Builders of small automation (feeders, test rigs, cross tables) need a ready-made, belt-driven linear slide module. They fit their own motor, sensors and guards, so it is supplied as a bare axis. It lies horizontally on a machine bed in a dry workshop, runs both ways all shift, and carries a load centred on its table. About 2,000 are needed a year.

It is fixed from below, anywhere under the table's path, with M5 drop-in nuts for 20-series profiles. Limit sensors are fixed along both sides with M3 nuts. The user's motor couples to a 12 mm shaft end with a 4 mm key to DIN 6885, at least 20 mm of it free, at right angles to the travel. The motor's adapter has four M4 screws on a 30 mm square round that shaft. Tooling sits on eight M5 threads in the table: two rows 74 mm apart, each with holes 23 mm and 88.5 mm apart about the middle.

| Target or limit | Value |
|---|---|
| Travel between end stops | 211 mm |
| Travel per turn of the input | 72 mm |
| Payload, centre of mass up to 50 mm above the table | 20 kg |
| Speed | 1 m/s |
| Acceleration with full payload | 3 m/s² |
| Input torque to withstand, either way | 2 N m |
| Repeatability | 0.1 mm |
| End stops | hold the motor stalled at 2 N m |
| Length × width × height, with shaft | at most 500 × 105 × 65 mm |
| Mass | at most 2.2 kg |

---

**What the load and the motor ask**

The moving mass is 20 kg plus about 0.5 kg of carriage. At 3 m/s² that takes 20.5 × 3 = 62 N. With some 8 N allowed for friction, the drive needs 70 N, or 70 × 0.072 / 2π = 0.8 N m. The motor may give 2 N m, which is 2 × 2π / 0.072 = 175 N at the belt. The belt drive is sized for that, and the guide for 3 m/s² with the full payload. At 1 m/s the input turns at 1,000 / 72 × 60 = 833 rpm.

**Where the carriage runs**

| Guide | Result at the brief's limits |
|---|---|
| Two free 12 mm shafts with bushings | 100 N on each over 327 mm sags about 0.3 mm in mid-travel; the slots for nuts need another member |
| One ball rail down the middle | takes the belt's place; a belt 20 mm to one side yaws the carriage with 175 × 0.02 = 3.5 N m at each start |
| Two supported rods, rollers outside | the bed carries the rods all along, and the belt runs between them |

I take the third. Hardened 6 mm rods lie 33.4 mm apart in an extruded rail. The belt's upper strand pulls 40.5 mm above the bed and the rods lie at 39 mm, so the pull hardly tips the carriage.

Four gothic-arch rollers, LFR50/8-6, stand 56 mm apart along the travel and 61.4 mm across. The payload puts 196 / 4 = 49 N on each. Acceleration adds 60 N × 67 mm / 56 mm / 2 = 36 N, so the worst roller has 85 N axially. The arch touches the rod at 30 degrees, which makes 85 / tan 30° = 147 N radially. The static rating is about 2,200 N.

Two studs are fixed and two have 0.5 mm of eccentricity, because an extruded rail's rod spacing scatters and the play must still go. Each 26.4 mm roller bay ends 43.9 mm from the middle, which leads to a carriage 91 mm wide.

**Seventy-two millimetres a turn**

A 5 mm belt pitch doesn't divide 72. A 2 mm pitch gives 36 teeth, but shallower ones for a drive that reverses all shift. A 3 mm pitch gives 24 teeth and a pitch diameter of 22.9 mm. The belt is HTD 3M, 15 mm wide, with steel cords. It returns inside the rail.

Pretension is 200 N a strand. With the carriage at the driven end, the free strands are 35 mm long and, round the idler, 666 mm. The short one takes 666 / 701 of the pull, so it runs between 200 − 166 = 34 N and 200 + 166 = 366 N. It stays taut while the pretension is above 166 N, which must be checked after running-in. I count on about 500 N being allowed, which the belt's supplier must confirm.

**Tension at the carriage, not at the idler**

A sliding idler would need slotted bearing seats and a second kind of housing. With the tension set at the carriage, both ends use the same housing, bored straight through.

Each belt end lies in ten grooves of a clamp, and a block is screwed down on its back. Two M3 screws draw this closed anchor inwards, and two M4 screws from above lock it. Tensioning again never opens the grip. Take-up is 3 mm an end, 6 mm in all, against 3 mm for one pitch and an estimated 2 mm for stretch and tolerance.

**Getting a flanged pulley between two bearings**

The pulley's flanges are 26 mm across. Both sides of the housing are bored to 28 mm, so shaft, pulley and bearings go in from the side as one unit. Round caps then carry the bearings. A cap flange that holds whole M4 countersunk heads would reach a radius of at least 20.5 mm, and the motor's M4 holes begin at 19.2 mm. So the three screws stand on the cap's rim, and their heads overlap it.

The strands pull the driven shaft with 366 + 191 = 557 N. The bearings stand 16 and 14.5 mm from the belt's middle, so the nearer one carries 557 × 16 / 30.5 = 292 N, which is light for a 6901, rated at about 2,900 N dynamic. Bending at the keyway is 4,240 N mm / 132 mm³ = 32 MPa. The pulley's key has 333 N on 10 × 1.5 mm, or 22 MPa. A wave spring behind one bearing takes up the end play.

The belt pulls both housings against the rail, so their screws don't carry its tension.

**Pieces and how they are made**

| Piece | Count | Material | Process and what it asks |
|---|---|---|---|
| Rail | 1 | 6063-T6 | extruded; all slots and screw ports run lengthwise; ends milled and tapped |
| Guide rod | 2 | hardened shaft steel | cut and ground; the rail's crests are rolled down on it |
| Housing | 2 | 6061-T6 | milled from bar in four set-ups; no die at 4,000 a year, sound metal under seats and threads |
| End cover | 2 | PA6-GF30 | injection moulded; drafted, parted on its seat |
| Bearing cap | 4 | A380 | die cast; spigot and bearing seat turned in one chucking |
| Input and idler shaft | 1 each | C45 | turned, keyways milled |
| Spacer | 2 | 11SMnPb30 | turned, faces ground |
| Carriage | 1 | 6061-T6 | extruded slice, milled from above and below |
| Fixed and eccentric stud | 2 each | C45 | turned; hexagon socket underneath |
| Belt clamp, tension block | 2 each | 6061-T6 | slices of extrusion, seats milled |
| Bumper | 4 | TPU | injection moulded |

Belt, pulleys, bearings, rollers, wave springs, keys, screws and nuts are bought. There are no cables; the user's sensors fix to the rail's side slots.

**Stops that miss the tunnel**

The carriage has a tunnel for the belt anchors, so little of its flat end face stands opposite the housing. The bumpers sit in the housings' upper corners, and the tunnel's roof is only 33 mm wide. Each tip then lands 2.3 mm outside the tunnel's wall. Travel is 327 − 106 − 2 × 5 = 211 mm.

**Assembly and service**

1. Slide the rods into the rail and roll the crests down.
2. Fit the rollers to the carriage, run it on, turn the eccentrics until the play is gone, and lock them.
3. Press in the bumpers and screw the housings on through their open backs.
4. Build each shaft with its pulley warmed to 80 °C, pass it in and fit the caps.
5. Thread the belt, close both anchors beside the carriage and slide them in.
6. Tension evenly, lock the M4 screws and fit the covers.

To tension again, take off any tooling that covers the M4 screws and put the carriage in mid-travel, which leaves about 110 mm in front of each end for a key.

**Check against the brief**

| Target | Verdict |
|---|---|
| Travel 211 mm | met, 211 mm |
| 72 mm a turn | met, 24 × 3 mm |
| 20 kg | met by calculation; 147 N radial on the worst roller, of about 2,200 N |
| 1 m/s | missed at 3 m/s², where 211 mm allows √(3 × 0.211) = 0.8 m/s; it takes 4.7 m/s², so the buyer must say at what load, and the guide be recalculated for that |
| 3 m/s² | met by calculation; 70 N needed, 175 N there |
| 2 N m at the input | to be tested; 366 N in the belt |
| Repeatability 0.1 mm | to be tested |
| Stops hold a stalled motor | to be tested; 175 / 2 = 87 N on each bumper |
| 500 × 105 × 65 mm | met, 446.4 × 92.5 × 57.5 mm |
| 2.2 kg | met on an estimate of 1.85 kg |
| Bed, sensor, shaft, motor and table interfaces | met as drawn but for the coupling's key: 6.2 mm bed slot, side slots for M3 nuts, 12 mm shaft with 24.5 mm free (20 asked), M4 on a 30 mm square, M5 at 74 × 23 and 88.5 mm; the coupling's key isn't in the model yet and must be added |
| Both ways all shift | not shown; roller, rod and belt life must be worked out |

**Weak spots still open**

- The bumpers can't absorb a crash: 20.5 kg at 1 m/s is 10 J. The user's limit switches must prevent it. Even at 2 N m the motor needs 10 / 175 = 0.06 m to stop, so the buyer must agree to switches that far ahead, or to a lower speed near the ends.
- The tension block's ears are 2.8 mm thick. With a thick belt their screws may bend them to about their yield of 240 MPa, so they must be thickened, or the belt's thickness limited, and then tested.
- The clamp's M3 holes break out through its sloping flanks, just below the tips of their screws. The threads must be shown to hold 0.6 N m, or the flanks moved out.
- Rods and belt are open to dust. Only the bearings have seals, so I must ask the buyer whether the guards will keep it off.
- The drive runs backwards freely, so upright use would need a braked motor.

design.py (build123d, millimetres) builds the pieces and their assembly, and ends with product, the parts list, where each made piece names the folder of its shop programs. Its other words: bodies: what moves as one, the first standing still; joins: how the copies of a body hold; joints: a tree, each at 0 in the pose drawn; stops: copies that meet at the end of a range; couples: gears, screws, belts and cables; order: each copy with the way it comes from, and how far; show: about six seconds of the product at work; set: formed after fitting; in_place: wound, tied or threaded where it sits; carries: the load of its use; yearly: how many are made in a year; spec: the ratings, loads, sizes and flows of such a product; tools: tool points with their payload; tolerances: datums, sizes and fits that matter, by piece. Part 1 of 2:

FILE: design.py
"""Belt-driven linear slide, 45 series: 72 mm a turn, 211 mm between the bumpers, 20 kg, sold without a motor."""

import math
from itertools import pairwise

from build123d import *


# Threads and edges
PITCH = {3: 0.5, 4: 0.7, 5: 0.8, 6: 1.0}
CLEARANCE = {3: 3.4, 4: 4.5}
SINK_D = {3: 6.72, 4: 8.96}  # ISO 10642
MOUTH = 0.3  # chamfer at tapped holes
LEAD_IN = 0.5
EDGE = 0.3
DIE_RADIUS = 0.4  # least corner of an extrusion

# Rail and guide rods
RAIL_L, RAIL_W, RAIL_H = 327, 45, 45
RAIL_WALL = 2.2
LEDGE_Z, STEP_Y, STEP_Z, NECK_Y = 30.5, 20, 32.3, 18
CREST_IN, CREST_OUT, CREST_R = 13.5, 17.5, 1.5
TROUGH_W, TROUGH_LIP_Z = 22, 41
TROUGH_Z = 35
HOLLOW_Z, HOLLOW_R, HOLLOW_DEEP = 13, 15, 1.7
HOLLOW_Y = RAIL_W / 2 - HOLLOW_DEEP + HOLLOW_R
FLUTES, FLUTE_STEP, FLUTE_R = 7, 5.4, 0.3  # the step in degrees
SIDE_SLOT_Z = 26
SIDE_SLOT = (3.6, 1.2, 5.8, 2.8)  # mouth, lip, width and depth of the room for ISO 4032 M3 nuts
BASE_SLOT = (6.2, 1.8, 11, 4.3, 2.6)  # the same, and its bevel: slot 6 of 20-series profiles, for drop-in M5 nuts
WEB_Z = 22.5  # the belt returns under this web
PORT_Y, PORT_Z, PORT_BOSS, PORT_SLIT, PORT_THREAD = 7.5, (8.5, 29), 7.4, 1.6, 13  # M4 screw ports
ROD_D, ROD_Y, ROD_Z = 6, 16.7, 39
ROD_GAP = 0.3  # play over a rod until the crest is rolled down on it
ROD_OUT = 3  # the rods' ends locate the housings

# Belt and pulleys: HTD 3M, its tooth drawn as one arc
BELT_PITCH, BELT_W, BELT_T = 3, 15, 2.4
TOOTH_H, TOOTH_W, CORD_LIFT = 1.15, 1.7, 0.38
TEETH = 24
LEAD = TEETH * BELT_PITCH
PULLEY_R = LEAD / math.tau - CORD_LIFT
BELT_BACK_R = PULLEY_R + BELT_T - TOOTH_H
GROOVE_W, GROOVE_DEEP, TIP_R = 1.9, 1.25, 0.15
PULLEY_FACE, PULLEY_L, HUB_D = 17, 20, 18
FLANGE_D, FLANGE_T, FLANGE_KNEE, FLANGE_FLARE = 26, 1, 22.6, 0.3
INPUT_TORQUE = 2
BELT_PULL = 1000 * INPUT_TORQUE * math.tau / LEAD  # 175 N
PRETENSION = 200  # N a strand: more than the whole pull, so that the short strand keeps 34 N at the end of the stroke

# Housings
HOUSING_L, HOUSING_H, HOUSING_EDGE = 51, 52.5, 0.6
FOOT_GAP = 0.5  # under housings and covers, so that only the rail seats on the user's bed
AXIS_X, AXIS_Z = 28.5, 29
CENTRES = RAIL_L + 2 * AXIS_X
HATCH_X, ROOM_W = 14.8, 26.4  # behind HATCH_X the pulley's room is open at the top, under the cover's tongue
FRONT_WALL, ROOM_Z, ROOM_R = 5.5, (3, 49.5), 8.5
WINDOW_W, WINDOW_H, WINDOW_OFFSET = 22, 7, 11.5  # for the belt, and for the tension block's nose in an overrun
CORNER_Y, CORNER_Z = 18.25, (4.5, 48.5)
CORNER_THREAD, CORNER_DRILLED = 6.4, 7.6
MOTOR_SQUARE = 30  # four M4 for the motor's adapter
FLANK_THROUGH = 12.5  # a depth that clears the side wall
NOTCH_L, NOTCH_W = 6, 6.4  # lets M3 nuts into the side slots
NOTCH_DEEP, NOTCH_R = 5, 2.2
DOWEL_D, DOWEL_DEEP = 6.5, 4  # with room for the scatter of the extruded rod seats
RECESS_D = 35.6

# Bearing caps, bearings and shafts
CAP_D, CAP_HOLE = 35.2, 15
CAP_FLANGE, CAP_BORE, CAP_RELIEF = 2.5, 28, 20.5
CAP_PLAY = 0.02  # 0.01 to 0.05 between the limits
CAP_FLOOR = 3.5
CAP_DRAFT, CAST_STOCK = 2, 0.5
DISH_D, DISH_DEEP = 22.5, 1
MARK_D, MARK_DEEP, MARK_R = 4, 0.3, 14  # three shallow dimples
CAP_SCREW_R, CAP_SCREW_ANGLES = 17.6, (90, 200, 340)
SINK_RELIEF = 0.2  # the heads bear on the cap, not on the housing
SHAFT_D, BEARING_D, BEARING_W = 12, 24, 6  # bearing 6901
BEARING_HUB, BEARING_SEAL, SEAL_GAP = 15.8, 20, 0.2
BALL_D, BALL_CIRCLE, RACE_GAP = 3.2, 18, 0.05
SHAFT_OUT, SHAFT_TURN = 24.5, -15
SHAFT_HALF = RAIL_W / 2 - CAP_FLOOR
BEARING_Y = SHAFT_HALF - BEARING_W
WAVE_BORE, WAVE_D, WAVE_FREE, WAVE_H = 19, 23.6, 3.5, 1.5  # the wave spring behind the far bearing takes up the end play
SHAFT_TAIL = SHAFT_HALF - WAVE_H
COLLAR_Y = SHAFT_TAIL - BEARING_W
CAP_SEAT = BEARING_W + WAVE_H
COLLAR_D, SPACER_BORE = 15, 12.2
SEAT_D = SHAFT_D + 0.005  # the middle of k5, under the bearings and the pulley
PULLEY_BORE = SHAFT_D + 0.01  # the middle of H7: a keyed hub's transition fit, which slides when the pulley is at 80 C
RELIEF_W, RELIEF_D, COUPLING_PLAY = 1, 11.6, 0.02
SPACER_L = BEARING_Y - PULLEY_L / 2
KEY_W, KEY_DEEP, KEY_HUB, KEYWAY_L = 4, 2.5, 1.8, 17  # DIN 6885
KEY_L, KEY_END_PLAY = 14, 0.2
KEY_SEAT_W = KEY_W - 0.03  # P9 in shaft and pulley, so that the drive reverses without play

# End covers and bumpers
COVER_FLANGE, COVER_NOTCH, COVER_NOTCH_R = 2.8, 10, 4
CROWN_H, CROWN_R = 7.4, 115
COVER_WALL = 2
COVER_DRAFT, TONGUE_DRAFT = 1, 0.55
RIBS, RIB_PITCH, RIB_W = 7, 4, 1.9
PANEL_W = (RIBS - 1) * RIB_PITCH + RIB_W
PANEL_X, PANEL_Z, PANEL_KNEE, RIB_ROOT_X, RIB_END_Z = 8.7, 23.5, 51, 6.8, 26
RIB_H, RIB_TIP_H, RIB_BEVEL = 3, 2, 1.2
TONGUE_GAP = 0.3
TONGUE_L = HOUSING_L - HATCH_X - TONGUE_GAP
BUMPER_D, BUMPER_H = 7.4, 5
BUMPER_Y, BUMPER_Z = (RAIL_W - BUMPER_D) / 2, HOUSING_H - BUMPER_D / 2  # set right into the corners
STEM_D, STEM_L, STEM_HOLE, STEM_HOLE_DEEP = 3.5, 6, 3.3, 7
BARB_D, BARB_L, BARBS = 3.8, 2, 2

# Carriage; depths count from its top
CAR_L, CAR_W, CAR_H, CAR_R = 106, 91, 26, 6.5
CAR_X, CAR_TOP = 10.5, 57.5
BAND_W, BAND_DEEP, BAND_BEVEL = 41, 0.7, 1.5
LINES, LINE_Y, LINE_STEP, LINE_R, LINE_DEEP = 5, 14, 2, 0.6, 0.2
LABEL_L, LABEL_W, LABEL_DEEP = 27, 10, 2.5
ROOF, HAUNCH, TUNNEL_W = 7.5, (11.5, 15.5), 42
ROOF_W = 33
TABLE_X, TABLE_Y = (-44.25, -11.5, 11.5, 44.25), 37
TABLE_THREAD, TABLE_DRILLED = 10, 12.5
NUT_WELL = {5: (14, 6.2), 6: (16, 7.3)}  # diameter and depth, by thread
SET_SCREW_DEEP = 8.8
SET_SCREW_L = 8  # locks an eccentric stud
STROKE = RAIL_L - CAR_L - 2 * BUMPER_H

# Rollers LFR50/8-6 and their studs
ROLLER_BORE, ROLLER_D, ROLLER_W, ROLLER_HUB, ROLLER_REACH = 8, 24, 11, 12, 14
ARCH_R, CONTACT_ANGLE = 3.3, 30
ROLLER_X, ROLLER_Y = 28, ROD_Y + ROLLER_REACH
WASHER = {5: (5.3, 10, 1), 6: (6.4, 12, 1.6)}  # ISO 7089
NUT = {5: (8, 4.7), 6: (10, 5.2)}  # ISO 4032
ROLLER_Z = ROD_Z - ROLLER_W / 2
BAY_D, BAY_ROOF = 26.4, CAR_TOP - ROLLER_Z - ROLLER_W
BOSS_D, BOSS_H = 12, 1  # seats a roller's inner ring and sets its height
STUD_SUNK = 0.4
STUD_L = CAR_TOP - ROLLER_Z - STUD_SUNK
STUD_HEAD_D, STUD_HEAD_H, JOURNAL_L = 11.5, 1.8, 10.7
SHANK_D, SHANK_L, SHANK_EDGE, ECCENTRIC = 6, 17, 0.25, 0.5
SHANK_PLAY, JOURNAL_PLAY = 0.02, 0.04  # before plating; the plated shank keeps 0.004 to 0.028 between the limits
SOCKET_AF, SOCKET_DEEP, SOCKET_PILOT, SOCKET_DRILLED = 4.05, 3.5, 4.1, 4.5  # takes a 4 mm key to ISO 2936 once plated
STUD_THREAD = {5: 5.5, 6: 6.5}

# Belt anchors: a tension block screwed into a belt clamp; both are measured from the tunnel's roof, between the clamp screws
CLAMP_X, CLAMP_Y, TAKE_UP = 43.5, 13, 3
CLAMP_WELL, CLAMP_WELL_DEEP = 8, 5.5
CLAMP_FROM, CLAMP_TO, CLAMP_W, WING_T = -23, 8, 32.4, 4.2
CRADLE_W, CRADLE_IN, CRADLE_H, CRADLE_FLARE = 20.6, 16.4, 13.5, 2
CHEEK_W, CHEEK_DEEP = 26.6, 9  # the cradle's walls widen with the trough, and take the jaw screws
CLAMP_TEETH, CLAMP_GROOVE, CLAMP_GROOVE_L = 10, 2, 16.1
ROOF_Z = CAR_TOP - ROOF
LAND_DEEP = ROOF_Z - AXIS_Z - PULLEY_R
BELT_SQUEEZE = 0.1  # once the block's ears are seated
SOLE_DEEP = ROOF_Z - AXIS_Z - BELT_BACK_R + BELT_SQUEEZE
BLOCK_W, BROW_X, BROW_DEEP, NOSE_X, NOSE_DEEP = 16, 8, 4.5, 10.5, 7  # only the nose can stand out of the carriage, and it enters the belt window
BLOCK_GAP = 0.2  # under the roof
EAR_X, EAR_L, EAR_SPAN, EAR_DEEP, EAR_PLAY = -9, 10, 30, 3, 0.4
JAW_Y, JAW_THREAD, JAW_DRILLED = 10.5, 4, 4.8
LUG_X, LUG_T, LUG_W, LUG_H = 2.5, 2.5, 15, 5.5
TENSION_Y, TENSION_DEEP = 4.5, 4.8
LUG_BAY_W, LUG_BAY_R, LUG_BAY_ROOF = 16, 2.2, 1.7
TENSION_THREAD, TENSION_DRILLED = 9.5, 11

# Hole patterns
SIDES = (-1, 1)
PORTS = [(s * PORT_Y, z) for z in PORT_Z for s in SIDES]
CORNERS = [(s * CORNER_Y, z) for z in CORNER_Z for s in SIDES]
BUMPERS = [(s * BUMPER_Y, BUMPER_Z) for s in SIDES]
WINDOWS = [(0, AXIS_Z + s * WINDOW_OFFSET) for s in SIDES]
RODS = [(s * ROD_Y, ROD_Z) for s in SIDES]
MOTOR_HOLES = [(s * MOTOR_SQUARE / 2, t * MOTOR_SQUARE / 2) for s in SIDES for t in SIDES]
CAP_SCREWS = [(CAP_SCREW_R * math.cos(math.radians(a)), CAP_SCREW_R * math.sin(math.radians(a))) for a in CAP_SCREW_ANGLES]
TABLE_HOLES = [(x, s * TABLE_Y) for s in SIDES for x in TABLE_X]
STUDS = {5: [(s * ROLLER_X, -ROLLER_Y) for s in SIDES], 6: [(s * ROLLER_X, ROLLER_Y) for s in SIDES]}
ROLLERS = [(x + ECCENTRIC, y) for x, y in STUDS[5]] + STUDS[6]
CLAMP_SCREWS = [(s * CLAMP_X, t * CLAMP_Y) for s in SIDES for t in SIDES]
LUG_HOLES = [(s * TENSION_Y, ROOF - TENSION_DEEP) for s in SIDES]
JAW_SCREWS = [(EAR_X, s * JAW_Y) for s in SIDES]

ON_BASE = (Align.CENTER, Align.CENTER, Align.MIN)
HANGING = (Align.CENTER, Align.CENTER, Align.MAX)


def lean(length, degrees):
    return length * math.tan(math.radians(degrees))


def both_sides(half):
    """An outline that is symmetric about its upright axis, from its right half."""
    return half + [(-u, v) for u, v in reversed(half)]


def tapped_holes(size, thread, drilled):
    CounterSinkHole(size / 2, size / 2 + MOUTH, thread, 90)
    Hole((size - PITCH[size]) / 2, drilled)


def nut_slot(mouth, lip, width, depth, bevel=0):
    """A slot that runs inward along +v from a face at v = 0."""
    back = [(width / 2, lip + depth - bevel), (width / 2 - bevel, lip + depth)] if bevel else [(width / 2, lip + depth)]
    Polygon(*both_sides([(mouth / 2, 0), (mouth / 2, lip), (width / 2, lip), *back]), align=None, mode=Mode.SUBTRACT)


def rims(part, diameter, *heights):
    """The round edges of one diameter at the given heights."""
    return [e for e in part.edges().filter_by(GeomType.CIRCLE)
            if abs(2 * e.radius - diameter) < 1e-3 and any(abs(e.arc_center.Z - z) < 1e-3 for z in heights)]


def rail_section(gap=0):
    """gap: how far the crests stand open as extruded."""
    side, crest = RAIL_W / 2, RAIL_H + gap
    inner = side - RAIL_WALL
    _, lip, _, depth = SIDE_SLOT
    slot_back = inner - lip - depth
    web = WEB_Z - RAIL_WALL / 2
    base_top = PORT_Z[0] + PORT_BOSS / 2 - 1
    boss_out = PORT_Y + PORT_BOSS / 2
    with BuildSketch() as chambers:
        Polygon(*both_sides([(boss_out, base_top), (boss_out, RAIL_WALL), (inner, RAIL_WALL),
                             (inner, web - inner + slot_back), (slot_back, web)]), align=None)
        Polygon(*both_sides([(slot_back, WEB_Z + RAIL_WALL / 2), (slot_back, TROUGH_Z - RAIL_WALL)]), align=None)
        with Locations([(s * HOLLOW_Y, HOLLOW_Z) for s in SIDES]):
            Circle(HOLLOW_R + RAIL_WALL, mode=Mode.SUBTRACT)
        with Locations([(s * PORT_Y, TROUGH_Z) for s in SIDES]):
            SlotCenterToCenter(2 * (TROUGH_Z - PORT_Z[1]), PORT_BOSS, rotation=90, mode=Mode.SUBTRACT)
        fillet(chambers.vertices(), 1)
    with BuildSketch(Plane.YZ) as section:
        Polygon(*both_sides([(side, 0), (side, LEDGE_Z), (STEP_Y, LEDGE_Z), (STEP_Y, STEP_Z), (NECK_Y, STEP_Z),
                             (NECK_Y, ROD_Z - 1), (CREST_OUT, ROD_Z + 1), (CREST_OUT, crest), (CREST_IN, crest),
                             (TROUGH_W / 2, TROUGH_LIP_Z), (TROUGH_W / 2, TROUGH_Z)]), align=None)
        nut_slot(*BASE_SLOT)
        with Locations([Location((s * side, SIDE_SLOT_Z, 0), s * 90) for s in SIDES]):
            nut_slot(*SIDE_SLOT)
        on_crest = lambda v: math.dist((abs(v.X), v.Y), (CREST_OUT, crest)) < 1e-3
        fillet([v for v in section.vertices() if not on_crest(v)], DIE_RADIUS)
        fillet(section.vertices().filter_by(on_crest), CREST_R)
        with Locations([Location((s * HOLLOW_Y, HOLLOW_Z, 0), 90 + s * 90) for s in SIDES]):
            Circle(HOLLOW_R, mode=Mode.SUBTRACT)
            with PolarLocations(HOLLOW_R, FLUTES, -FLUTE_STEP * (FLUTES - 1) / 2, FLUTE_STEP * FLUTES):
                Circle(FLUTE_R, mode=Mode.SUBTRACT)
        with Locations([(y, z + gap / 2) for y, z in RODS]):
            if gap:
                SlotCenterToCenter(gap, ROD_D, rotation=90, mode=Mode.SUBTRACT)
            else:
                Circle(ROD_D / 2, mode=Mode.SUBTRACT)
        add(chambers.sketch, mode=Mode.SUBTRACT)
        for y, z in PORTS:
            with Locations((y, z)):
                Circle((4 - PITCH[4]) / 2, mode=Mode.SUBTRACT)
                Rectangle(PORT_SLIT, PORT_BOSS / 2, align=(Align.CENTER, Align.MIN if z < WEB_Z else Align.MAX), mode=Mode.SUBTRACT)
    return section.sketch


def make_rail(gap=0):
    section = rail_section(gap)
    with BuildPart() as rail:
        extrude(section, RAIL_L / 2, both=True)
        for s in SIDES:
            with Locations(Plane((s * RAIL_L / 2, 0, 0), (0, s, 0), (s, 0, 0))), Locations(PORTS):
                CounterSinkHole(2, 2 + MOUTH, PORT_THREAD, 90)
    return rail.part


def make_guide_rod():
    with BuildPart() as rod:
        Cylinder(ROD_D / 2, RAIL_L + 2 * ROD_OUT)
        chamfer(rod.edges().filter_by(GeomType.CIRCLE), LEAD_IN)
    return rod.part


def flank(side):
    """A side face of the housing, about the pulley's axis."""
    return Plane((AXIS_X, side * RAIL_W / 2, AXIS_Z), (-side, 0, 0), (0, side, 0))


def make_housing():
    """The same at both ends; x runs outward from the face that seats on the rail."""
    front = Plane((0, 0, 0), (0, -1, 0), (-1, 0, 0))
    with BuildPart() as housing:
        with BuildSketch(Plane.YZ) as outline:
            with Locations((0, FOOT_GAP)):
                Rectangle(RAIL_W, HOUSING_H - FOOT_GAP, align=(Align.CENTER, Align.MIN))
            chamfer(outline.vertices(), HOUSING_EDGE)
        extrude(amount=HOUSING_L)
        for start, top in ((HATCH_X, 2 * HOUSING_H), (FRONT_WALL, ROOM_Z[1])):
            with BuildSketch(Plane.YZ.offset(start)):
                with Locations((0, ROOM_Z[0])):
                    RectangleRounded(ROOM_W, top - ROOM_Z[0], ROOM_R, align=(Align.CENTER, Align.MIN))
            extrude(amount=HOUSING_L, mode=Mode.SUBTRACT)
        with BuildSketch(Plane.YZ):
            with Locations(WINDOWS):
                SlotOverall(WINDOW_W, WINDOW_H)
        extrude(amount=FRONT_WALL, mode=Mode.SUBTRACT)
        with BuildSketch(Plane.YZ):
            with Locations([(s * RAIL_W / 2, SIDE_SLOT_Z) for s in SIDES]):
                RectangleRounded(2 * NOTCH_DEEP, NOTCH_W, NOTCH_R)
        extrude(amount=NOTCH_L, mode=Mode.SUBTRACT)
        with Locations([(0, s * HOLLOW_Y, HOLLOW_Z) for s in SIDES]):
            Sphere(HOLLOW_R, mode=Mode.SUBTRACT)  # the rail's hollows run out in these scoops
        with Locations(Plane.YZ.offset(HOUSING_L)), Locations(CORNERS):
            tapped_holes(4, CORNER_THREAD, CORNER_DRILLED)
        with Locations(front):
            with Locations(PORTS):
                Hole(CLEARANCE[4] / 2)
            with Locations(RODS):
                CounterSinkHole(DOWEL_D / 2, DOWEL_D / 2 + MOUTH, DOWEL_DEEP, 90)
            with Locations(BUMPERS):
                CounterSinkHole(STEM_HOLE / 2, STEM_HOLE / 2 + MOUTH, STEM_HOLE_DEEP, 90)
        for s in SIDES:
            with Locations(flank(s)):
                Hole(RECESS_D / 2, CAP_FLANGE)
                with Locations((0, 0, -CAP_FLANGE)):
                    CounterSinkHole(CAP_BORE / 2, CAP_BORE / 2 + LEAD_IN, RAIL_W / 2, 90)
                with Locations(CAP_SCREWS):
                    CounterSinkHole(2, (SINK_D[4] + SINK_RELIEF) / 2, FLANK_THROUGH, 90)
                with Locations(MOTOR_HOLES):
                    CounterSinkHole(2, 2 + MOUTH, FLANK_THROUGH, 90)
    return housing.part


def crown(wall, top, height):
    """The cover's arched body between the four screw notches, less wall all round."""
    side, panel = RAIL_W / 2 - wall, PANEL_W / 2 - wall
    low, high = FOOT_GAP + COVER_NOTCH + wall, HOUSING_H - COVER_NOTCH - wall
    with BuildPart() as body:
        with BuildSketch(Plane.YZ) as cross:
            Polygon(*both_sides([(panel, FOOT_GAP + wall), (panel, low), (side, low), (side, high), (panel, high), (panel, top)]), align=None)
            fillet(cross.vertices().sort_by_distance((0, HOUSING_H / 2, 0))[:4], COVER_NOTCH_R + wall)
        extrude(amount=height, taper=COVER_DRAFT)
        with BuildSketch(Plane.XZ):
            with Locations(Location((CROWN_H - CROWN_R, HOUSING_H / 2, 0), 180)):
                Circle(CROWN_R - wall)
        extrude(amount=RAIL_W, both=True, mode=Mode.INTERSECT)
        if wall:
            fillet(body.edges().filter_by(lambda e: e.bounding_box().min.X > wall / 2), wall / 4)
    return body.part


def make_end_cover():
    """A crowned lid whose ribbed tongue closes the housing's top; it parts on its seat, x = 0."""
    side, panel = RAIL_W / 2, PANEL_W / 2
    tip, nose = lean(TONGUE_L, TONGUE_DRAFT), lean(PANEL_X, COVER_DRAFT)
    under = HOUSING_H - COVER_WALL - tip
    with BuildPart() as ribbed:
        with BuildSketch(Plane.XZ):
            Polygon((0, PANEL_Z), (PANEL_X, PANEL_Z + nose), (PANEL_X, PANEL_KNEE), (0, HOUSING_H + RIB_H),
                    (RIB_BEVEL - TONGUE_L, HOUSING_H + RIB_TIP_H), (-TONGUE_L, HOUSING_H + RIB_TIP_H - RIB_BEVEL),
                    (-TONGUE_L, under + tip), (0, under), align=None)
        extrude(amount=side, both=True)
        with BuildSketch():
            Polygon(*both_sides([(panel - tip, -TONGUE_L), (panel, 0), (panel - nose, PANEL_X)]), align=None, rotation=-90)
        extrude(amount=2 * HOUSING_H, mode=Mode.INTERSECT)
    with BuildPart() as grooves:
        gap = (RIB_PITCH - RIB_W) / 2
        with BuildSketch(Plane.XZ):
            Polygon((RIB_ROOT_X, RIB_END_Z), (PANEL_X, RIB_END_Z - nose), (PANEL_X, 2 * HOUSING_H), (-TONGUE_L, 2 * HOUSING_H),
                    (-TONGUE_L, HOUSING_H - tip), (0, HOUSING_H), (RIB_ROOT_X - 1, PANEL_KNEE - RIB_TIP_H), align=None)
        extrude(amount=side, both=True)
        with BuildSketch():
            with GridLocations(0, RIB_PITCH, 1, RIBS - 1):
                Polygon(*both_sides([(gap + tip, -TONGUE_L), (gap, 0), (gap + nose, PANEL_X)]), align=None, rotation=-90)
        extrude(amount=2 * HOUSING_H, mode=Mode.INTERSECT)
    outside, hollow = crown(0, HOUSING_H, PANEL_X), crown(COVER_WALL, under - COVER_WALL, RIB_ROOT_X - COVER_WALL)
    with BuildPart() as cover:
        with BuildSketch(Plane.YZ) as flange:
            with Locations((0, FOOT_GAP)):
                Rectangle(RAIL_W, HOUSING_H - FOOT_GAP, align=(Align.CENTER, Align.MIN))
            chamfer(flange.vertices(), HOUSING_EDGE)
        extrude(amount=COVER_FLANGE, taper=COVER_DRAFT)
        add(outside)
        add(ribbed.part)
        add(hollow, mode=Mode.SUBTRACT)
        add(grooves.part, mode=Mode.SUBTRACT)
        with Locations(Plane.YZ), Locations(CORNERS):
            Hole(CLEARANCE[4] / 2, COVER_FLANGE)
    return cover.part


def make_bearing_cap(stock=0):
    """The outer face lies on z = 0. stock: what the casting has on the faces that are turned."""
    length = CAP_FLOOR + CAP_SEAT + stock
    spigot, seat = (CAP_BORE - CAP_PLAY) / 2 + stock, BEARING_D / 2 - stock
    draft = lean(CAP_SEAT, CAP_DRAFT) if stock else 0
    relief = CAP_FLOOR - LEAD_IN
    with BuildPart() as cap:
        with BuildSketch(Plane.XZ):
            Polygon((CAP_HOLE / 2, -DISH_DEEP), (CAP_HOLE / 2 - lean(relief - DISH_DEEP, CAP_DRAFT), -relief),
                    (CAP_RELIEF / 2 - LEAD_IN, -relief), (CAP_RELIEF / 2 + stock, -CAP_FLOOR - stock), (seat - draft, -CAP_FLOOR - stock),
                    (seat, -length), (spigot, -length), (spigot + draft, -CAP_FLANGE - stock),
                    (CAP_D / 2 + lean(stock, CAP_DRAFT), -CAP_FLANGE - stock), (CAP_D / 2 - lean(CAP_FLANGE, CAP_DRAFT), 0),
                    (DISH_D / 2, 0), (DISH_D / 2 - DISH_DEEP, -DISH_DEEP), align=None)
        revolve(axis=Axis.Z)
        if stock:
            fillet(rims(cap, 2 * (spigot + draft), -CAP_FLANGE - stock) + rims(cap, 2 * (seat - draft), -CAP_FLOOR - stock), stock)
        else:
            chamfer(rims(cap, 2 * spigot, -length) + rims(cap, 2 * seat, -length), LEAD_IN)
        with Locations(CAP_SCREWS):
            CounterSinkHole(CLEARANCE[4] / 2, SINK_D[4] / 2, length, 90)
        with PolarLocations(MARK_R, 3, 30):
            Cone(MARK_D / 2 - MARK_DEEP / 3, MARK_D / 2, MARK_DEEP, align=HANGING, mode=Mode.SUBTRACT)
    return cap.part


def pulley_shaft(end):
    """The pulley sits about z = 0, against the collar below it; the shaft runs up to end."""
    steps = sorted({-SHAFT_TAIL, -COLLAR_Y - RELIEF_W, -COLLAR_Y, -PULLEY_L / 2, RELIEF_W - PULLEY_L / 2, SHAFT_HALF, end})
    with BuildPart() as shaft:
        for diameter, (start, stop) in zip((SEAT_D, RELIEF_D, COLLAR_D, RELIEF_D, SEAT_D, SHAFT_D - COUPLING_PLAY), pairwise(steps)):
            with Locations((0, 0, start)):
                Cylinder(diameter / 2, stop - start, align=ON_BASE)
        edges = shaft.edges().filter_by(GeomType.CIRCLE).sort_by(Axis.Z)
        chamfer([edges[0], edges[-1]], LEAD_IN)
        with BuildSketch(Plane.YZ.offset(SHAFT_D / 2 - KEY_DEEP)):
            SlotOverall(KEY_L + KEY_END_PLAY, KEY_SEAT_W, rotation=90)
            if end > SHAFT_HALF:
                with Locations((0, end)):
                    SlotOverall(2 * KEYWAY_L, KEY_W, rotation=90)
        extrude(amount=KEY_W, mode=Mode.SUBTRACT)
    return shaft.part


def make_input_shaft():
    return pulley_shaft(RAIL_W / 2 + SHAFT_OUT)


def make_idler_shaft():
    return pulley_shaft(SHAFT_HALF)


def make_pulley():
    """Bought whole, with its two flared flanges."""
    face = PULLEY_FACE / 2
    inside = [(0, face), (FLANGE_KNEE / 2, face), (FLANGE_D / 2, face + FLANGE_FLARE)]
    with BuildPart() as pulley:
        with BuildSketch() as teeth:
            Circle(PULLEY_R)
            with PolarLocations(PULLEY_R, TEETH):
                SlotOverall(2 * GROOVE_DEEP, GROOVE_W, mode=Mode.SUBTRACT)
            fillet(teeth.vertices().filter_by(lambda v: abs(math.hypot(v.X, v.Y) - PULLEY_R) < 1e-4), TIP_R)
        extrude(amount=face, both=True)
        with BuildSketch(Plane.XZ):
            Polygon(*inside, *((r, z + FLANGE_T) for r, z in reversed(inside)), align=None)
            mirror(about=Plane.XZ)
        revolve(axis=Axis.Z)
        Cylinder(HUB_D / 2, PULLEY_L)
        Hole(PULLEY_BORE / 2)
        chamfer(rims(pulley, PULLEY_BORE, -PULLEY_L / 2, PULLEY_L / 2), LEAD_IN)
        Box(SHAFT_D / 2 + KEY_HUB, KEY_SEAT_W, PULLEY_L, align=(Align.MIN, Align.CENTER, Align.CENTER), mode=Mode.SUBTRACT)
    return pulley.part


def ring(bore, outside, height):
    with BuildPart() as piece:
        Cylinder(outside / 2, height, align=ON_BASE)
        Hole(bore / 2)
    return piece.part


def make_wave_spring():
    return ring(WAVE_BORE, WAVE_D, WAVE_H)


def make_spacer():
    return ring(SPACER_BORE, COLLAR_D, SPACER_L)


def make_bumper():
    barbs = [p for k in range(1, BARBS + 1) for p in ((BARB_D / 2, k * BARB_L - EDGE - STEM_L), (STEM_D / 2, k * BARB_L - STEM_L))]
    with BuildPart() as bumper:
        with BuildSketch(Plane.XZ):
            with BuildLine():
                Polyline((0, BUMPER_H), (0, -STEM_L), (STEM_D / 2 - LEAD_IN, -STEM_L), *barbs,
                         (STEM_D / 2, 0), (BUMPER_D / 2, 0), (BUMPER_D / 2, BUMPER_H - BUMPER_D / 2))
                CenterArc((0, BUMPER_H - BUMPER_D / 2), BUMPER_D / 2, 0, 90)
            make_face()
        revolve(axis=Axis.Z)
    return bumper.part


def carriage_section(stock=0):
    """stock: what the extrusion has on the two mounting pads."""
    with BuildSketch(Plane.YZ) as section:
        Polygon(*both_sides([(ROOF_W / 2, -ROOF), (ROOF_W / 2, -HAUNCH[0]), (TUNNEL_W / 2, -HAUNCH[1]), (TUNNEL_W / 2, -CAR_H),
                             (CAR_W / 2, -CAR_H), (CAR_W / 2, stock), (BAND_W / 2 + stock * BAND_BEVEL / BAND_DEEP, stock),
                             (BAND_W / 2 - BAND_BEVEL, -BAND_DEEP)]), align=None)
        fillet(section.vertices().filter_by(lambda v: v.Y < -1 and abs(v.X) < TUNNEL_W), DIE_RADIUS)
        with Locations([(s * LINE_Y, LINE_R - LINE_DEEP - BAND_DEEP) for s in SIDES]), GridLocations(LINE_STEP, 0, LINES, 1):
            Circle(LINE_R, mode=Mode.SUBTRACT)
    return section.sketch


def make_carriage():
    section = carriage_section()
    with BuildPart() as carriage:
        with BuildSketch():
            RectangleRounded(CAR_L, CAR_W, CAR_R)
        extrude(amount=-CAR_H)
        chamfer(carriage.edges().filter_by(Plane.XY), EDGE)
        extrude(section, CAR_L, both=True, mode=Mode.INTERSECT)
        with BuildSketch():
            SlotOverall(LABEL_L, LABEL_W)
        extrude(amount=-LABEL_DEEP, mode=Mode.SUBTRACT)
        with BuildSketch(Plane.XY.offset(-BAY_ROOF)):
            with GridLocations(2 * ROLLER_X, 0, 2, 1):
                SlotCenterToCenter(2 * ROLLER_Y, BAY_D, rotation=90)
        extrude(amount=-CAR_H, mode=Mode.SUBTRACT)
        with BuildSketch(Plane.XY.offset(-BAY_ROOF)):
            with Locations(STUDS[5] + STUDS[6]):
                Circle(BAY_D / 2)
                Circle(BOSS_D / 2, mode=Mode.SUBTRACT)
        extrude(amount=BOSS_H, mode=Mode.SUBTRACT)
        with BuildSketch(Plane.XY.offset(-ROOF)):  # chamfers that lead the anchors in and spare the bumpers
            with GridLocations(CAR_L, ROOF_W - 2 * LEAD_IN, 2, 2):
                RegularPolygon(LEAD_IN + EDGE, 4)
        extrude(amount=-CAR_H, mode=Mode.SUBTRACT)
        with BuildSketch(Plane.XY.offset(-LUG_BAY_ROOF)):
            with GridLocations(CAR_L, 0, 2, 1):
                RectangleRounded(CAR_L - 2 * CLAMP_X, LUG_BAY_W, LUG_BAY_R)
        extrude(amount=-ROOF, mode=Mode.SUBTRACT)
        for width, depth in ((CLAMP_WELL, CLAMP_WELL_DEEP), (CLEARANCE[4], ROOF)):
            with BuildSketch():
                with Locations(CLAMP_SCREWS):
                    SlotCenterToCenter(TAKE_UP, width)
            extrude(amount=-depth, mode=Mode.SUBTRACT)
        for size, (well, depth) in NUT_WELL.items():
            with Locations(STUDS[size]):
                CounterBoreHole(SHANK_D / 2, well / 2, depth)
        chamfer(rims(carriage, SHANK_D, -BAY_ROOF), MOUTH)
        with Locations(TABLE_HOLES):
            tapped_holes(5, TABLE_THREAD, TABLE_DRILLED)
        with Locations(Plane.XZ.offset(CAR_W / 2)), Locations([(x, -SET_SCREW_DEEP) for x, _ in STUDS[5]]):
            CounterSinkHole(1.5, 1.5 + MOUTH, CAR_W / 2 - ROLLER_Y, 90)
        for s in SIDES:
            with Locations(Plane((s * CLAMP_X, 0, -TENSION_DEEP), (0, s, 0), (s, 0, 0))), GridLocations(2 * TENSION_Y, 0, 2, 1):
                tapped_holes(3, TENSION_THREAD, TENSION_DRILLED)
    return carriage.part


def clamp_section(stock=0):
    """stock: what the extrusion has on the belt's bed."""
    with BuildSketch(Plane.YZ.offset(CLAMP_FROM)) as section:
        Polygon(*both_sides([(CRADLE_W / 2, -CRADLE_H), (CRADLE_W / 2, -CHEEK_DEEP), (CHEEK_W / 2, -WING_T), (CLAMP_W / 2, -WING_T),
                             (CLAMP_W / 2, 0), (CRADLE_IN / 2 + CRADLE_FLARE, 0), (CRADLE_IN / 2, -EAR_DEEP),
                             (CRADLE_IN / 2, stock - LAND_DEEP)]), align=None)
        fillet(section.vertices(), DIE_RADIUS)
    return section.sketch


def make_belt_clamp():
    """The lower jaw: a toothed cradle for the belt's end, with wings that slide under the tunnel's roof and are locked to it."""
    section = clamp_section()
    with BuildPart() as clamp:
        extrude(section, CLAMP_TO - CLAMP_FROM)
        with BuildSketch(Plane.XY.offset(-LAND_DEEP - GROOVE_DEEP)):
            with Locations(((CLAMP_FROM + CLAMP_TO) / 2, 0)), GridLocations(BELT_PITCH, 0, CLAMP_TEETH, 1):
                SlotOverall(CLAMP_GROOVE_L, CLAMP_GROOVE, rotation=90)
        extrude(amount=LAND_DEEP, mode=Mode.SUBTRACT)
        with Locations((EAR_X, 0, 0)):
            Box(EAR_L + EAR_PLAY, CLAMP_W, EAR_DEEP, align=HANGING, mode=Mode.SUBTRACT)
        with Locations((0, 0, -EAR_DEEP)), Locations(JAW_SCREWS):
            tapped_holes(3, JAW_THREAD, JAW_DRILLED)
        with GridLocations(0, 2 * CLAMP_Y, 1, 2):
            CounterSinkHole(2, 2 + MOUTH, CHEEK_DEEP, 90)
    return clamp.part


def block_section():
    with BuildSketch() as section:
        with Locations((CLAMP_FROM, 0)):
            Rectangle(NOSE_X - CLAMP_FROM, BLOCK_W, align=(Align.MIN, Align.CENTER))
        with Locations((EAR_X, 0)):
            Rectangle(EAR_L, EAR_SPAN)
        fillet(section.vertices(), DIE_RADIUS)
    return section.sketch


def make_tension_block():
    """The upper jaw: its ears are screwed down into the clamp's notches, and its lug takes the tension screws."""
    section = block_section()
    lug_face = LUG_X + LUG_T
    with BuildPart() as block:
        with BuildSketch(Plane.XZ):
            Polygon((CLAMP_FROM, -SOLE_DEEP), (NOSE_X, -SOLE_DEEP), (NOSE_X, -NOSE_DEEP), (BROW_X, -NOSE_DEEP), (BROW_X, -BROW_DEEP),
                    (lug_face, -BROW_DEEP), (lug_face, LUG_H), (LUG_X, LUG_H), (LUG_X, -BLOCK_GAP), (CLAMP_FROM, -BLOCK_GAP), align=None)
        extrude(amount=EAR_SPAN, both=True)
        extrude(section, 2 * SOLE_DEEP, both=True, mode=Mode.INTERSECT)
        for width, level, align in ((BLOCK_W, -EAR_DEEP, HANGING), (LUG_W, -BLOCK_GAP, ON_BASE)):
            with Locations((EAR_X, 0, level)), GridLocations(0, 2 * width, 1, 2):
                Box(2 * EAR_SPAN, width, SOLE_DEEP, align=align, mode=Mode.SUBTRACT)
        with Locations((0, 0, -BLOCK_GAP)), Locations(JAW_SCREWS):
            CounterSinkHole(CLEARANCE[3] / 2, SINK_D[3] / 2, EAR_DEEP, 90)
        with Locations(Plane.YZ.offset(lug_face)), Locations(LUG_HOLES):
            Hole(CLEARANCE[3] / 2, LUG_T)
    return block.part


def make_belt():
    # Bought by the metre; the gap between its two clamped ends is drawn shut
    strand = [Pos(BELT_PITCH * k - CENTRES / 2, PULLEY_R) for k in range(round(CENTRES / BELT_PITCH))]
    wrap = [Location((CENTRES / 2, 0, 0), -360 * k / TEETH) * Pos(0, PULLEY_R) for k in range(TEETH // 2)]
    half, knee = TOOTH_W / 2, TOOTH_W / 2 - TOOTH_H
    teeth = [[(Rot(0, 0, turn) * place * Pos(p)).position for p in ((-half, 0), (-half, knee), (0, -TOOTH_H), (half, knee), (half, 0))]
             for turn in (0, 180) for place in strand + wrap]
    inside = []
    for (a, b, tip, c, d), following in zip(teeth, teeth[1:] + teeth[:1]):
        inside += [Line(a, b), ThreePointArc(b, tip, c), Line(c, d), Line(d, following[0])]
    with BuildPart() as belt:
        with BuildSketch(Plane.XZ):
            SlotCenterToCenter(CENTRES, 2 * BELT_BACK_R)
            add(Face(Wire([line.edge() for line in inside])), mode=Mode.SUBTRACT)
        extrude(amount=BELT_W / 2, both=True)
    return belt.part


def roller_stud(size, offset):
    """The roller stands on z = 0; head and journal lie offset from the shank along x."""
    with BuildPart() as stud:
        Cylinder((SHANK_D - SHANK_PLAY) / 2, SHANK_L, align=ON_BASE)
        Cylinder(min(size, SHANK_D - SHANK_PLAY) / 2, STUD_L, align=ON_BASE)
        chamfer(stud.edges().sort_by(Axis.Z)[-1], 0.6 * PITCH[size])
        with Locations((offset, 0, 0)):
            Cylinder((ROLLER_BORE - JOURNAL_PLAY) / 2, JOURNAL_L, align=ON_BASE)
            Cylinder(STUD_HEAD_D / 2, STUD_HEAD_H, align=HANGING)
        chamfer(rims(stud, ROLLER_BORE - JOURNAL_PLAY, JOURNAL_L) + rims(stud, STUD_HEAD_D, -STUD_HEAD_H), EDGE)
        if size < SHANK_D:
            chamfer(rims(stud, SHANK_D - SHANK_PLAY, SHANK_L), SHANK_EDGE)
        underside = Plane((offset, 0, -STUD_HEAD_H), (1, 0, 0), (0, 0, -1))
        with Locations(underside):
            Hole(SOCKET_PILOT / 2, SOCKET_DRILLED)
        with BuildSketch(underside):
            RegularPolygon(SOCKET_AF / 2, 6, major_radius=False)
        extrude(amount=-SOCKET_DEEP, mode=Mode.SUBTRACT)
    return stud.part


def make_fixed_stud():
    return roller_stud(6, 0)


def make_eccentric_stud():
    return roller_stud(5, ECCENTRIC)


def make_roller():
    """The outer ring with its shields; the gothic arch touches the rod at two points."""
    shift = Vector(ARCH_R - ROD_D / 2, 0).rotate(Axis.Z, CONTACT_ANGLE)
    with BuildPart() as roller:
        Cylinder(ROLLER_D / 2, ROLLER_W, align=ON_BASE)
        chamfer(roller.edges().filter_by(GeomType.CIRCLE), EDGE)
        Hole((ROLLER_HUB + SEAL_GAP) / 2)
        with Locations((0, 0, 0), (0, 0, ROLLER_W)):
            Hole((ROLLER_HUB + ROLLER_D) / 4, LEAD_IN)
        with BuildSketch(Plane.XZ):
            for s, mode in zip(SIDES, (Mode.ADD, Mode.INTERSECT)):
                with Locations((ROLLER_REACH + shift.X, ROLLER_W / 2 + s * shift.Y)):
                    Circle(ARCH_R, mode=mode)
        revolve(axis=Axis.Z, mode=Mode.SUBTRACT)
    return roller.part


def inner_ring(bore, outside, width):
    with BuildPart() as piece:
        Cylinder(outside / 2, width, align=ON_BASE)
        Hole(bore / 2)
        chamfer(rims(piece, bore, 0, width), EDGE)
    return piece.part


def make_roller_inner_ring():
    return inner_ring(ROLLER_BORE, ROLLER_HUB, ROLLER_W)


def make_bearing_inner_ring():
    blank = inner_ring(SHAFT_D, BEARING_HUB, BEARING_W)
    with BuildPart() as piece:
        add(blank)
        with Locations((0, 0, BEARING_W / 2)):
            Torus(BALL_CIRCLE / 2, BALL_D / 2 + RACE_GAP, mode=Mode.SUBTRACT)
    return piece.part


def make_bearing_outer_ring():
    # Balls, cage and both seals are drawn as part of it
    with BuildPart() as piece:
        Cylinder(BEARING_D / 2, BEARING_W, align=ON_BASE)
        chamfer(piece.edges().filter_by(GeomType.CIRCLE), EDGE)
        Hole((BEARING_HUB + SEAL_GAP) / 2)
        with Locations((0, 0, 0), (0, 0, BEARING_W)):
            Hole(BEARING_SEAL / 2, EDGE)
        with Locations((0, 0, BEARING_W / 2)):
            Torus(BALL_CIRCLE / 2, BALL_D / 2)
    return piece.part


def make_key():
    with BuildPart() as key:
        with BuildSketch(Plane.YZ):
            SlotOverall(KEY_L, KEY_W, rotation=90)
        extrude(amount=KEY_W)
    return key.part


def make_screw(kind, size, length):
    """A socket screw: "cap" to ISO 4762, "countersunk" to ISO 10642 or "set" to ISO 4026."""
    head, key, top = {("cap", 3): (5.5, 2.5, 3), ("cap", 4): (7, 3, 4), ("set", 3): (3, 1.5, 0),
                      ("countersunk", 3): (SINK_D[3], 2, 0), ("countersunk", 4): (SINK_D[4], 2.5, 0)}[kind, size]
    with BuildPart() as piece:
        Cylinder(size / 2, length, align=HANGING)
        chamfer(rims(piece, size, -length), 0.12 * size)
        if kind == "cap":
            Cylinder(head / 2, top, align=ON_BASE)
            chamfer(rims(piece, head, top), 0.1 * size)
        if kind == "countersunk":
            Cone(size / 2, head / 2, (head - size) / 2, align=HANGING)
        with BuildSketch(Plane.XY.offset(top)):
            RegularPolygon(key / 2, 6, major_radius=False)
        extrude(amount=-(0.55 if kind == "cap" else 0.45) * size, mode=Mode.SUBTRACT)
    return piece.part


def make_washer(size):
    return ring(*WASHER[size])


def make_nut(size):
    flats, height = NUT[size]
    with BuildPart() as piece:
        Cylinder(flats / 2 + 1, height, align=ON_BASE)
        chamfer(piece.edges().filter_by(GeomType.CIRCLE), 1.05)
        with BuildSketch():
            RegularPolygon(flats / 2, 6, major_radius=False)
        extrude(amount=height, mode=Mode.INTERSECT)
        Hole(size / 2)
    return piece.part

if __name__ == "__main__":
    along_x = Rot(0, 90, 0)
    ends = [Location((s * RAIL_L / 2, 0, 0), 90 - s * 90) for s in SIDES]
    flanks = [end * flank(s).location for end, t in zip(ends, SIDES) for s in (-t, t)]
    shafts = [Pos(s * CENTRES / 2, 0, AXIS_Z) * Rot(0, turn, 0) * Plane((0, 0, 0), (0, 0, 1), (0, -1, 0)).location for s, turn in zip(SIDES, (SHAFT_TURN, 0))]
    bearings = [shaft * Pos(0, 0, z) for shaft in shafts for z in (BEARING_Y, -SHAFT_TAIL)]
    table = Pos(CAR_X, 0, CAR_TOP)
    clamps = [table * Location((s * CLAMP_X, 0, -ROOF), 90 - s * 90) for s in SIDES]
    studs = {size: [Pos(CAR_X + x, y, ROLLER_Z) for x, y in STUDS[size]] for size in STUDS}
    wells = {size: [table * Pos(x, y, -NUT_WELL[size][1]) for x, y in STUDS[size]] for size in STUDS}
    rollers = [Pos(CAR_X + x, y, ROLLER_Z) for x, y in ROLLERS]

    rod, housing, cover, cap, bumper = make_guide_rod(), make_housing(), make_end_cover(), make_bearing_cap(), make_bumper()
    pulley, wave_spring, spacer, key = make_pulley(), make_wave_spring(), make_spacer(), make_key()
    bearing_inner, bearing_outer = make_bearing_inner_ring(), make_bearing_outer_ring()
    roller, roller_inner = make_roller(), make_roller_inner_ring()
    fixed_stud, eccentric_stud, clamp, block = make_fixed_stud(), make_eccentric_stud(), make_belt_clamp(), make_tension_block()
    washers, nuts = {size: make_washer(size) for size in WASHER}, {size: make_nut(size) for size in NUT}
    housing_screw, cover_screw, clamp_screw = make_screw("cap", 4, 16), make_screw("cap", 4, 8), make_screw("cap", 4, 6)
    cap_screw, jaw_screw = make_screw("countersunk", 4, 8), make_screw("countersunk", 3, 6)
    tension_screw, set_screw = make_screw("cap", 3, 12), make_screw("set", 3, SET_SCREW_L)

    assembly = Compound(children=[
        Location() * make_rail(),  # Rail-1
        *[Pos(0, y, z) * along_x * rod for y, z in RODS],  # Guide rod
        *[end * housing for end in ends],  # Housing
        *[end * Pos(FRONT_WALL, y, z) * along_x * housing_screw for end in ends for y, z in PORTS],  # Housing screw
        *[end * Pos(HOUSING_L, 0, 0) * cover for end in ends],  # End cover
        *[end * Pos(HOUSING_L + COVER_FLANGE, y, z) * along_x * cover_screw for end in ends for y, z in CORNERS],  # Cover screw
        *[end * Pos(0, y, z) * Rot(0, -90, 0) * bumper for end in ends for y, z in BUMPERS],  # Bumper
        *[place * cap for place in flanks],  # Bearing cap
        *[place * Pos(x, y) * cap_screw for place in flanks for x, y in CAP_SCREWS],  # Cap screw
        shafts[0] * make_input_shaft(),  # Input shaft-1
        shafts[1] * make_idler_shaft(),  # Idler shaft-1
        *[shaft * Pos(SHAFT_D / 2 - KEY_DEEP, 0, 0) * key for shaft in shafts],  # Key
        *[shaft * pulley for shaft in shafts],  # Pulley
        *[shaft * Pos(0, 0, -SHAFT_HALF) * wave_spring for shaft in shafts],  # Wave spring
        *[shaft * Pos(0, 0, PULLEY_L / 2) * spacer for shaft in shafts],  # Spacer
        *[place * bearing_inner for place in bearings],  # Bearing inner ring
        *[place * bearing_outer for place in bearings],  # Bearing outer ring
        Pos(0, 0, AXIS_Z) * make_belt(),  # Belt-1
        table * make_carriage(),  # Carriage-1
        *[place * eccentric_stud for place in studs[5]],  # Eccentric stud
        *[place * fixed_stud for place in studs[6]],  # Fixed stud
        *[place * roller for place in rollers],  # Roller
        *[place * roller_inner for place in rollers],  # Roller inner ring
        *[well * washers[5] for well in wells[5]],  # Washer M5
        *[well * washers[6] for well in wells[6]],  # Washer M6
        *[well * Location((0, 0, WASHER[5][2]), 30) * nuts[5] for well in wells[5]],  # Nut M5
        *[well * Pos(0, 0, WASHER[6][2]) * nuts[6] for well in wells[6]],  # Nut M6
        *[table * Pos(x, y - (SHANK_D - SHANK_PLAY) / 2 - SET_SCREW_L, -SET_SCREW_DEEP) * Rot(90, 0, 0) * set_screw for x, y in STUDS[5]],  # Set screw
        *[place * clamp for place in clamps],  # Belt clamp
        *[place * block for place in clamps],  # Tension block
        *[place * Pos(x, y, -BLOCK_GAP) * jaw_screw for place in clamps for x, y in JAW_SCREWS],  # Jaw screw
        *[table * Pos(x, y, -CLAMP_WELL_DEEP) * clamp_screw for x, y in CLAMP_SCREWS],  # Clamp screw
        *[place * Pos(LUG_X + LUG_T, y, z) * along_x * tension_screw for place in clamps for y, z in LUG_HOLES],  # Tension screw
    ])


def copies(name, count, group=0):
    """The names of one group of a piece's copies."""
    return [f"{name}-{group * count + k + 1}" for k in range(count)]


def put(names, way, travel):
    return {"put": names, "from": way, "travel": travel}


def turning_parts(end):
    return [("Input shaft-1", "Idler shaft-1")[end], f"Key-{end + 1}", f"Pulley-{end + 1}", f"Spacer-{end + 1}", *copies("Bearing inner ring", 2, end)]


def end_steps(end):
    """One housing with its shaft, bearings and caps; end 0 is the driven one."""
    outward, n, near, far = [SIDES[end], 0, 0], end + 1, 2 * end + 1, 2 * end + 2
    turn = math.radians((SHAFT_TURN, 0)[end])
    return [
        {"group": f"housing {n}", "steps": [{"put": [f"Housing-{n}"]}, put(copies("Bumper", 2, end), [-SIDES[end], 0, 0], 15)]},
        put([f"@housing {n}"], outward, 30),
        put(copies("Housing screw", 4, end), outward, 70),
        {"group": f"shaft {n}", "steps": [
            {"put": turning_parts(end)[:1]},
            put([f"Key-{n}"], [math.sin(turn), 0, math.cos(turn)], 15),
            put([f"Pulley-{n}"], NEAR, 70),  # at 80 C, with 0.007 to 0.033 of play over both seats
            put([f"Spacer-{n}"], NEAR, 50),
            put([f"Bearing inner ring-{near}", f"Bearing outer ring-{near}"], NEAR, 50),
            put([f"Bearing inner ring-{far}", f"Bearing outer ring-{far}"], FAR, 20)]},
        put([f"@shaft {n}"], NEAR, 70),
        put([f"Bearing cap-{near}"], NEAR, 50),
        {"group": f"sprung cap {n}", "steps": [{"put": [f"Bearing cap-{far}"]}, put([f"Wave spring-{n}"], NEAR, 15)]},  # greased into the seat
        put([f"@sprung cap {n}"], FAR, 40),
        put(copies("Cap screw", 3, near - 1), NEAR, 40),
        put(copies("Cap screw", 3, far - 1), FAR, 40)]


def roller_steps(k):
    """A roller goes on its stud; one hand holds that in the carriage while the other runs the nut on."""
    size, n = (5, k) if k <= 2 else (6, k - 2)
    stud = f"{'Eccentric' if size == 5 else 'Fixed'} stud-{n}"
    return [
        {"group": f"roller {k}", "steps": [{"put": [stud]}, put([f"Roller-{k}", f"Roller inner ring-{k}"], UP, 30)]},
        put([f"@roller {k}"], DOWN, 40),
        put([f"Nut M{size}-{n}", f"Washer M{size}-{n}"], UP, 20)]  # 3 N m; on the eccentrics, once they are set free of play on the rail


def anchor_steps(end):
    """An anchor is screwed shut on its end of the belt beside the carriage, and then slid into the tunnel."""
    n = end + 1
    return [
        {"group": f"anchor {n}", "steps": [
            {"put": [f"Belt clamp-{n}"]},  # the belt's end is laid in its ten grooves
            put([f"Tension block-{n}"], UP, 20),
            put(copies("Jaw screw", 2, end), UP, 20)]},  # 0.6 N m; they stay shut from here on
        put([f"@anchor {n}"], [SIDES[end], 0, 0], 40),
        put(copies("Clamp screw", 2, end), UP, 20)]  # snug, so that the anchor slides under the roof


def fit(at, size, **more):
    return {"at": at, "size": size, **more}


def thread(male, size, start, end):
    return {"male": male, "d": size, "pitch": PITCH[size], "from": start, "to": end}


UP, DOWN, NEAR, FAR = [0, 0, 1], [0, 0, -1], [0, -1, 0], [0, 1, 0]
BLACK = "#2b2b33 anodised aluminium"
TRAVEL = [-STROKE / 2 - CAR_X, STROKE / 2 - CAR_X]
TRACK_ROLLER = {"bought": "track roller bearing LFR50/8-6-2Z, 8 x 24 x 11", "material": "bearing steel 100Cr6", "finish": "steel"}
WASHER_NUT = {size: {"bought": f"hexagon nut M{size} with captive plain washer and thread lock", "material": "stainless steel 304"} for size in NUT}

product = {
    "name": "Belt-driven linear slide module",
    "yearly": 2000,
    "pieces": {
        "Rail": {"folder": "rail", "material": "aluminium 6063-T6", "finish": "aluminium", "set": True},
        "Guide rod": {"folder": "guide_rod", "material": "hardened shaft steel", "finish": "chrome"},
        "Housing": {"folder": "housing", "material": "aluminium 6061-T6", "finish": BLACK},
        "End cover": {"folder": "end_cover", "material": "PA6-GF30", "finish": "#2b2b33 plastic"},
        "Bearing cap": {"folder": "bearing_cap", "material": "aluminium A380", "finish": "#2b2b33 paint"},
        "Bumper": {"folder": "bumper", "material": "TPU", "finish": "#35b4f0 plastic"},
        "Input shaft": {"folder": "input_shaft", "material": "steel C45", "finish": "chrome"},
        "Idler shaft": {"folder": "idler_shaft", "material": "steel C45", "finish": "chrome"},
        "Spacer": {"folder": "spacer", "material": "free-cutting steel 11SMnPb30", "finish": "blackened steel"},
        "Carriage": {"folder": "carriage", "material": "aluminium 6061-T6", "finish": "#3c3d48 anodised aluminium"},
        "Fixed stud": {"folder": "fixed_stud", "material": "steel C45", "finish": "zinc steel",
                       "threads": [thread(True, 6, [0, 0, STUD_L], [0, 0, STUD_L - STUD_THREAD[6]])]},
        "Eccentric stud": {"folder": "eccentric_stud", "material": "steel C45", "finish": "zinc steel",
                           "threads": [thread(True, 5, [0, 0, STUD_L], [0, 0, STUD_L - STUD_THREAD[5]])]},
        "Belt clamp": {"folder": "belt_clamp", "material": "aluminium 6061-T6", "finish": BLACK},
        "Tension block": {"folder": "tension_block", "material": "aluminium 6061-T6", "finish": BLACK},
        "Belt": {"bought": "toothed belt HTD 3M, 15 mm wide, polyurethane with steel cords, open length", "material": "TPU",
                 "finish": "#3a3b44 rubber", "grams": 30},
        "Pulley": {"bought": "timing pulley HTD 3M, 24 teeth, for 15 mm belt, two flanges, bore 12 H7, keyway 4 P9, anodised",
                   "material": "aluminium 6061-T6", "finish": "aluminium", "grams": 13},
        "Wave spring": {"bought": f"bearing preload wave spring {WAVE_D} x {WAVE_BORE}, {WAVE_FREE} high when free, 60 N at {WAVE_H}",
                        "material": "spring steel", "finish": "blackened steel", "grams": 0.5},
        "Roller": {**TRACK_ROLLER, "grams": 15},
        "Roller inner ring": {**TRACK_ROLLER, "grams": 5},
        "Bearing inner ring": {"bought": "BEARING 6901", "grams": 3},
        "Bearing outer ring": {"bought": "BEARING 6901", "grams": 8},
        "Key": {"bought": "parallel key DIN 6885 A 4 x 4 x 14", "material": "steel C45", "finish": "steel", "grams": 1.7},
        "Housing screw": {"bought": "ISO4762 M4x16 with thread lock", "finish": "stainless steel"},
        "Cover screw": {"bought": "ISO4762 M4x8 with thread lock", "finish": "stainless steel"},
        "Clamp screw": {"bought": "ISO4762 M4x6 with thread lock", "finish": "stainless steel"},
        "Tension screw": {"bought": "ISO4762 M3x12 with thread lock", "finish": "stainless steel"},
        "Jaw screw": {"bought": "ISO10642 M3x6 with thread lock", "finish": "stainless steel"},
        "Cap screw": {"bought": "ISO10642 M4x8 with thread lock", "finish": "stainless steel"},
        "Set screw": {"bought": "ISO4026 M3x8 with thread lock", "finish": "blackened steel"},
        "Washer M5": {**WASHER_NUT[5], "finish": "blackened steel", "grams": 0.4},
        "Washer M6": {**WASHER_NUT[6], "finish": "blackened steel", "grams": 1},
        "Nut M5": {**WASHER_NUT[5], "finish": "stainless steel", "grams": 1.3, "threads": [thread(False, 5, [0, 0, 0], [0, 0, NUT[5][1]])]},
        "Nut M6": {**WASHER_NUT[6], "finish": "stainless steel", "grams": 2.4, "threads": [thread(False, 6, [0, 0, 0], [0, 0, NUT[6][1]])]},
    },
    "bodies": {
        "frame": ["Rail-1"],
        "input shaft": turning_parts(0),
        "idler shaft": turning_parts(1),
        "carriage": ["Carriage-1",
                     *(c for name in ("Eccentric stud", "Fixed stud", "Washer M5", "Washer M6", "Nut M5", "Nut M6", "Set screw", "Belt clamp", "Tension block") for c in copies(name, 2)),
                     *(c for name in ("Roller inner ring", "Jaw screw", "Clamp screw", "Tension screw") for c in copies(name, 4))],
        **{f"roller {k}": [f"Roller-{k}"] for k in range(1, 5)},
    },
    "joins": [
        *([rod, "Rail-1", "crimp"] for rod in copies("Guide rod", 2)),  # the crests are rolled down over the whole length
        *([bumper, f"Housing-{end + 1}", "press"] for end in (0, 1) for bumper in copies("Bumper", 2, end)),
        *([inner, turning_parts(end)[0], "press"] for end in (0, 1) for inner in copies("Bearing inner ring", 2, end)),
    ],
    "joints": [
        {"name": "travel", "type": "slide", "on": "frame", "moves": "carriage", "at": [CAR_X, 0, AXIS_Z + LEAD / math.tau], "axis": [1, 0, 0], "range": TRAVEL},
        {"name": "input", "type": "hinge", "on": "frame", "moves": "input shaft", "at": [-CENTRES / 2, 0, AXIS_Z], "axis": FAR,
         "range": [360 * end / LEAD for end in TRAVEL]},
        {"name": "idler", "type": "hinge", "on": "frame", "moves": "idler shaft", "at": [CENTRES / 2, 0, AXIS_Z], "axis": FAR},
        *({"name": f"roller {k}", "type": "hinge", "on": "carriage", "moves": f"roller {k}", "at": [CAR_X + x, y, ROD_Z], "axis": UP}
          for k, (x, y) in enumerate(ROLLERS, 1)),
    ],
    # The bumpers hold a stalled motor and a homing run; the user's limit switches must prevent a crash at full speed and load
    "stops": [{"joint": "travel", "at": TRAVEL[0], "between": ["Carriage-1", "Bumper-1"]},
              {"joint": "travel", "at": TRAVEL[1], "between": ["Carriage-1", "Bumper-3"]}],
    "couples": [
        {"follows": "travel", "drive": "input", "ratio": LEAD / 360, "between": ["Belt clamp-1", "Pulley-1"], "belt": "Belt-1"},
        {"follows": "idler", "drive": "input", "between": ["Pulley-2", "Pulley-1"], "belt": "Belt-1"},
        *({"follows": f"roller {k}", "drive": "travel", "between": [f"Roller-{k}", f"Guide rod-{(k + 1) // 2}"], "friction": True} for k in range(1, 5)),
    ],
    "order": [
        {"put": ["Rail-1"]},
        put(copies("Guide rod", 2), [1, 0, 0], RAIL_L + 20),
        {"group": "carriage", "steps": [{"put": ["Carriage-1"]}, *(step for k in range(1, 5) for step in roller_steps(k))]},
        put(["@carriage"], [1, 0, 0], (RAIL_L + CAR_L) / 2 + 10),
        put(copies("Set screw", 2), NEAR, 25),
        *end_steps(0),
        *end_steps(1),
        {"put": ["Belt-1"], "in_place": "threaded"},
        *anchor_steps(0),
        *anchor_steps(1),
        # Drawn evenly to PRETENSION, 150 Hz on the longest upper span; then the clamp screws are locked at 1.5 N m
        *(put(copies("Tension screw", 2, end), [s, 0, 0], 20) for end, s in enumerate(SIDES)),
        *(put([f"End cover-{end + 1}"], [s, 0, 0], 50) for end, s in enumerate(SIDES)),
        *(put(copies("Cover screw", 4, end), [s, 0, 0], 20) for end, s in enumerate(SIDES)),  # 0.4 N m
    ],
    # A bare axis: motor, sensors, cables, supply and the guards at the carriage's ends belong to the user's machine.
    "tools": [{"on": "Carriage-1", "at": [CAR_X, 0, CAR_TOP], "payload_kg": 20}],
    "carries": [{"on": ["Carriage-1"], "newtons": 200}],
    "show": [{"move": {"input": 360 * to / LEAD}, "seconds": seconds} for to, seconds in ((TRAVEL[1] - 2, 1.5), (TRAVEL[0] + 2, 2.5), (TRAVEL[0] + 2 + LEAD, 1), (0, 1))],
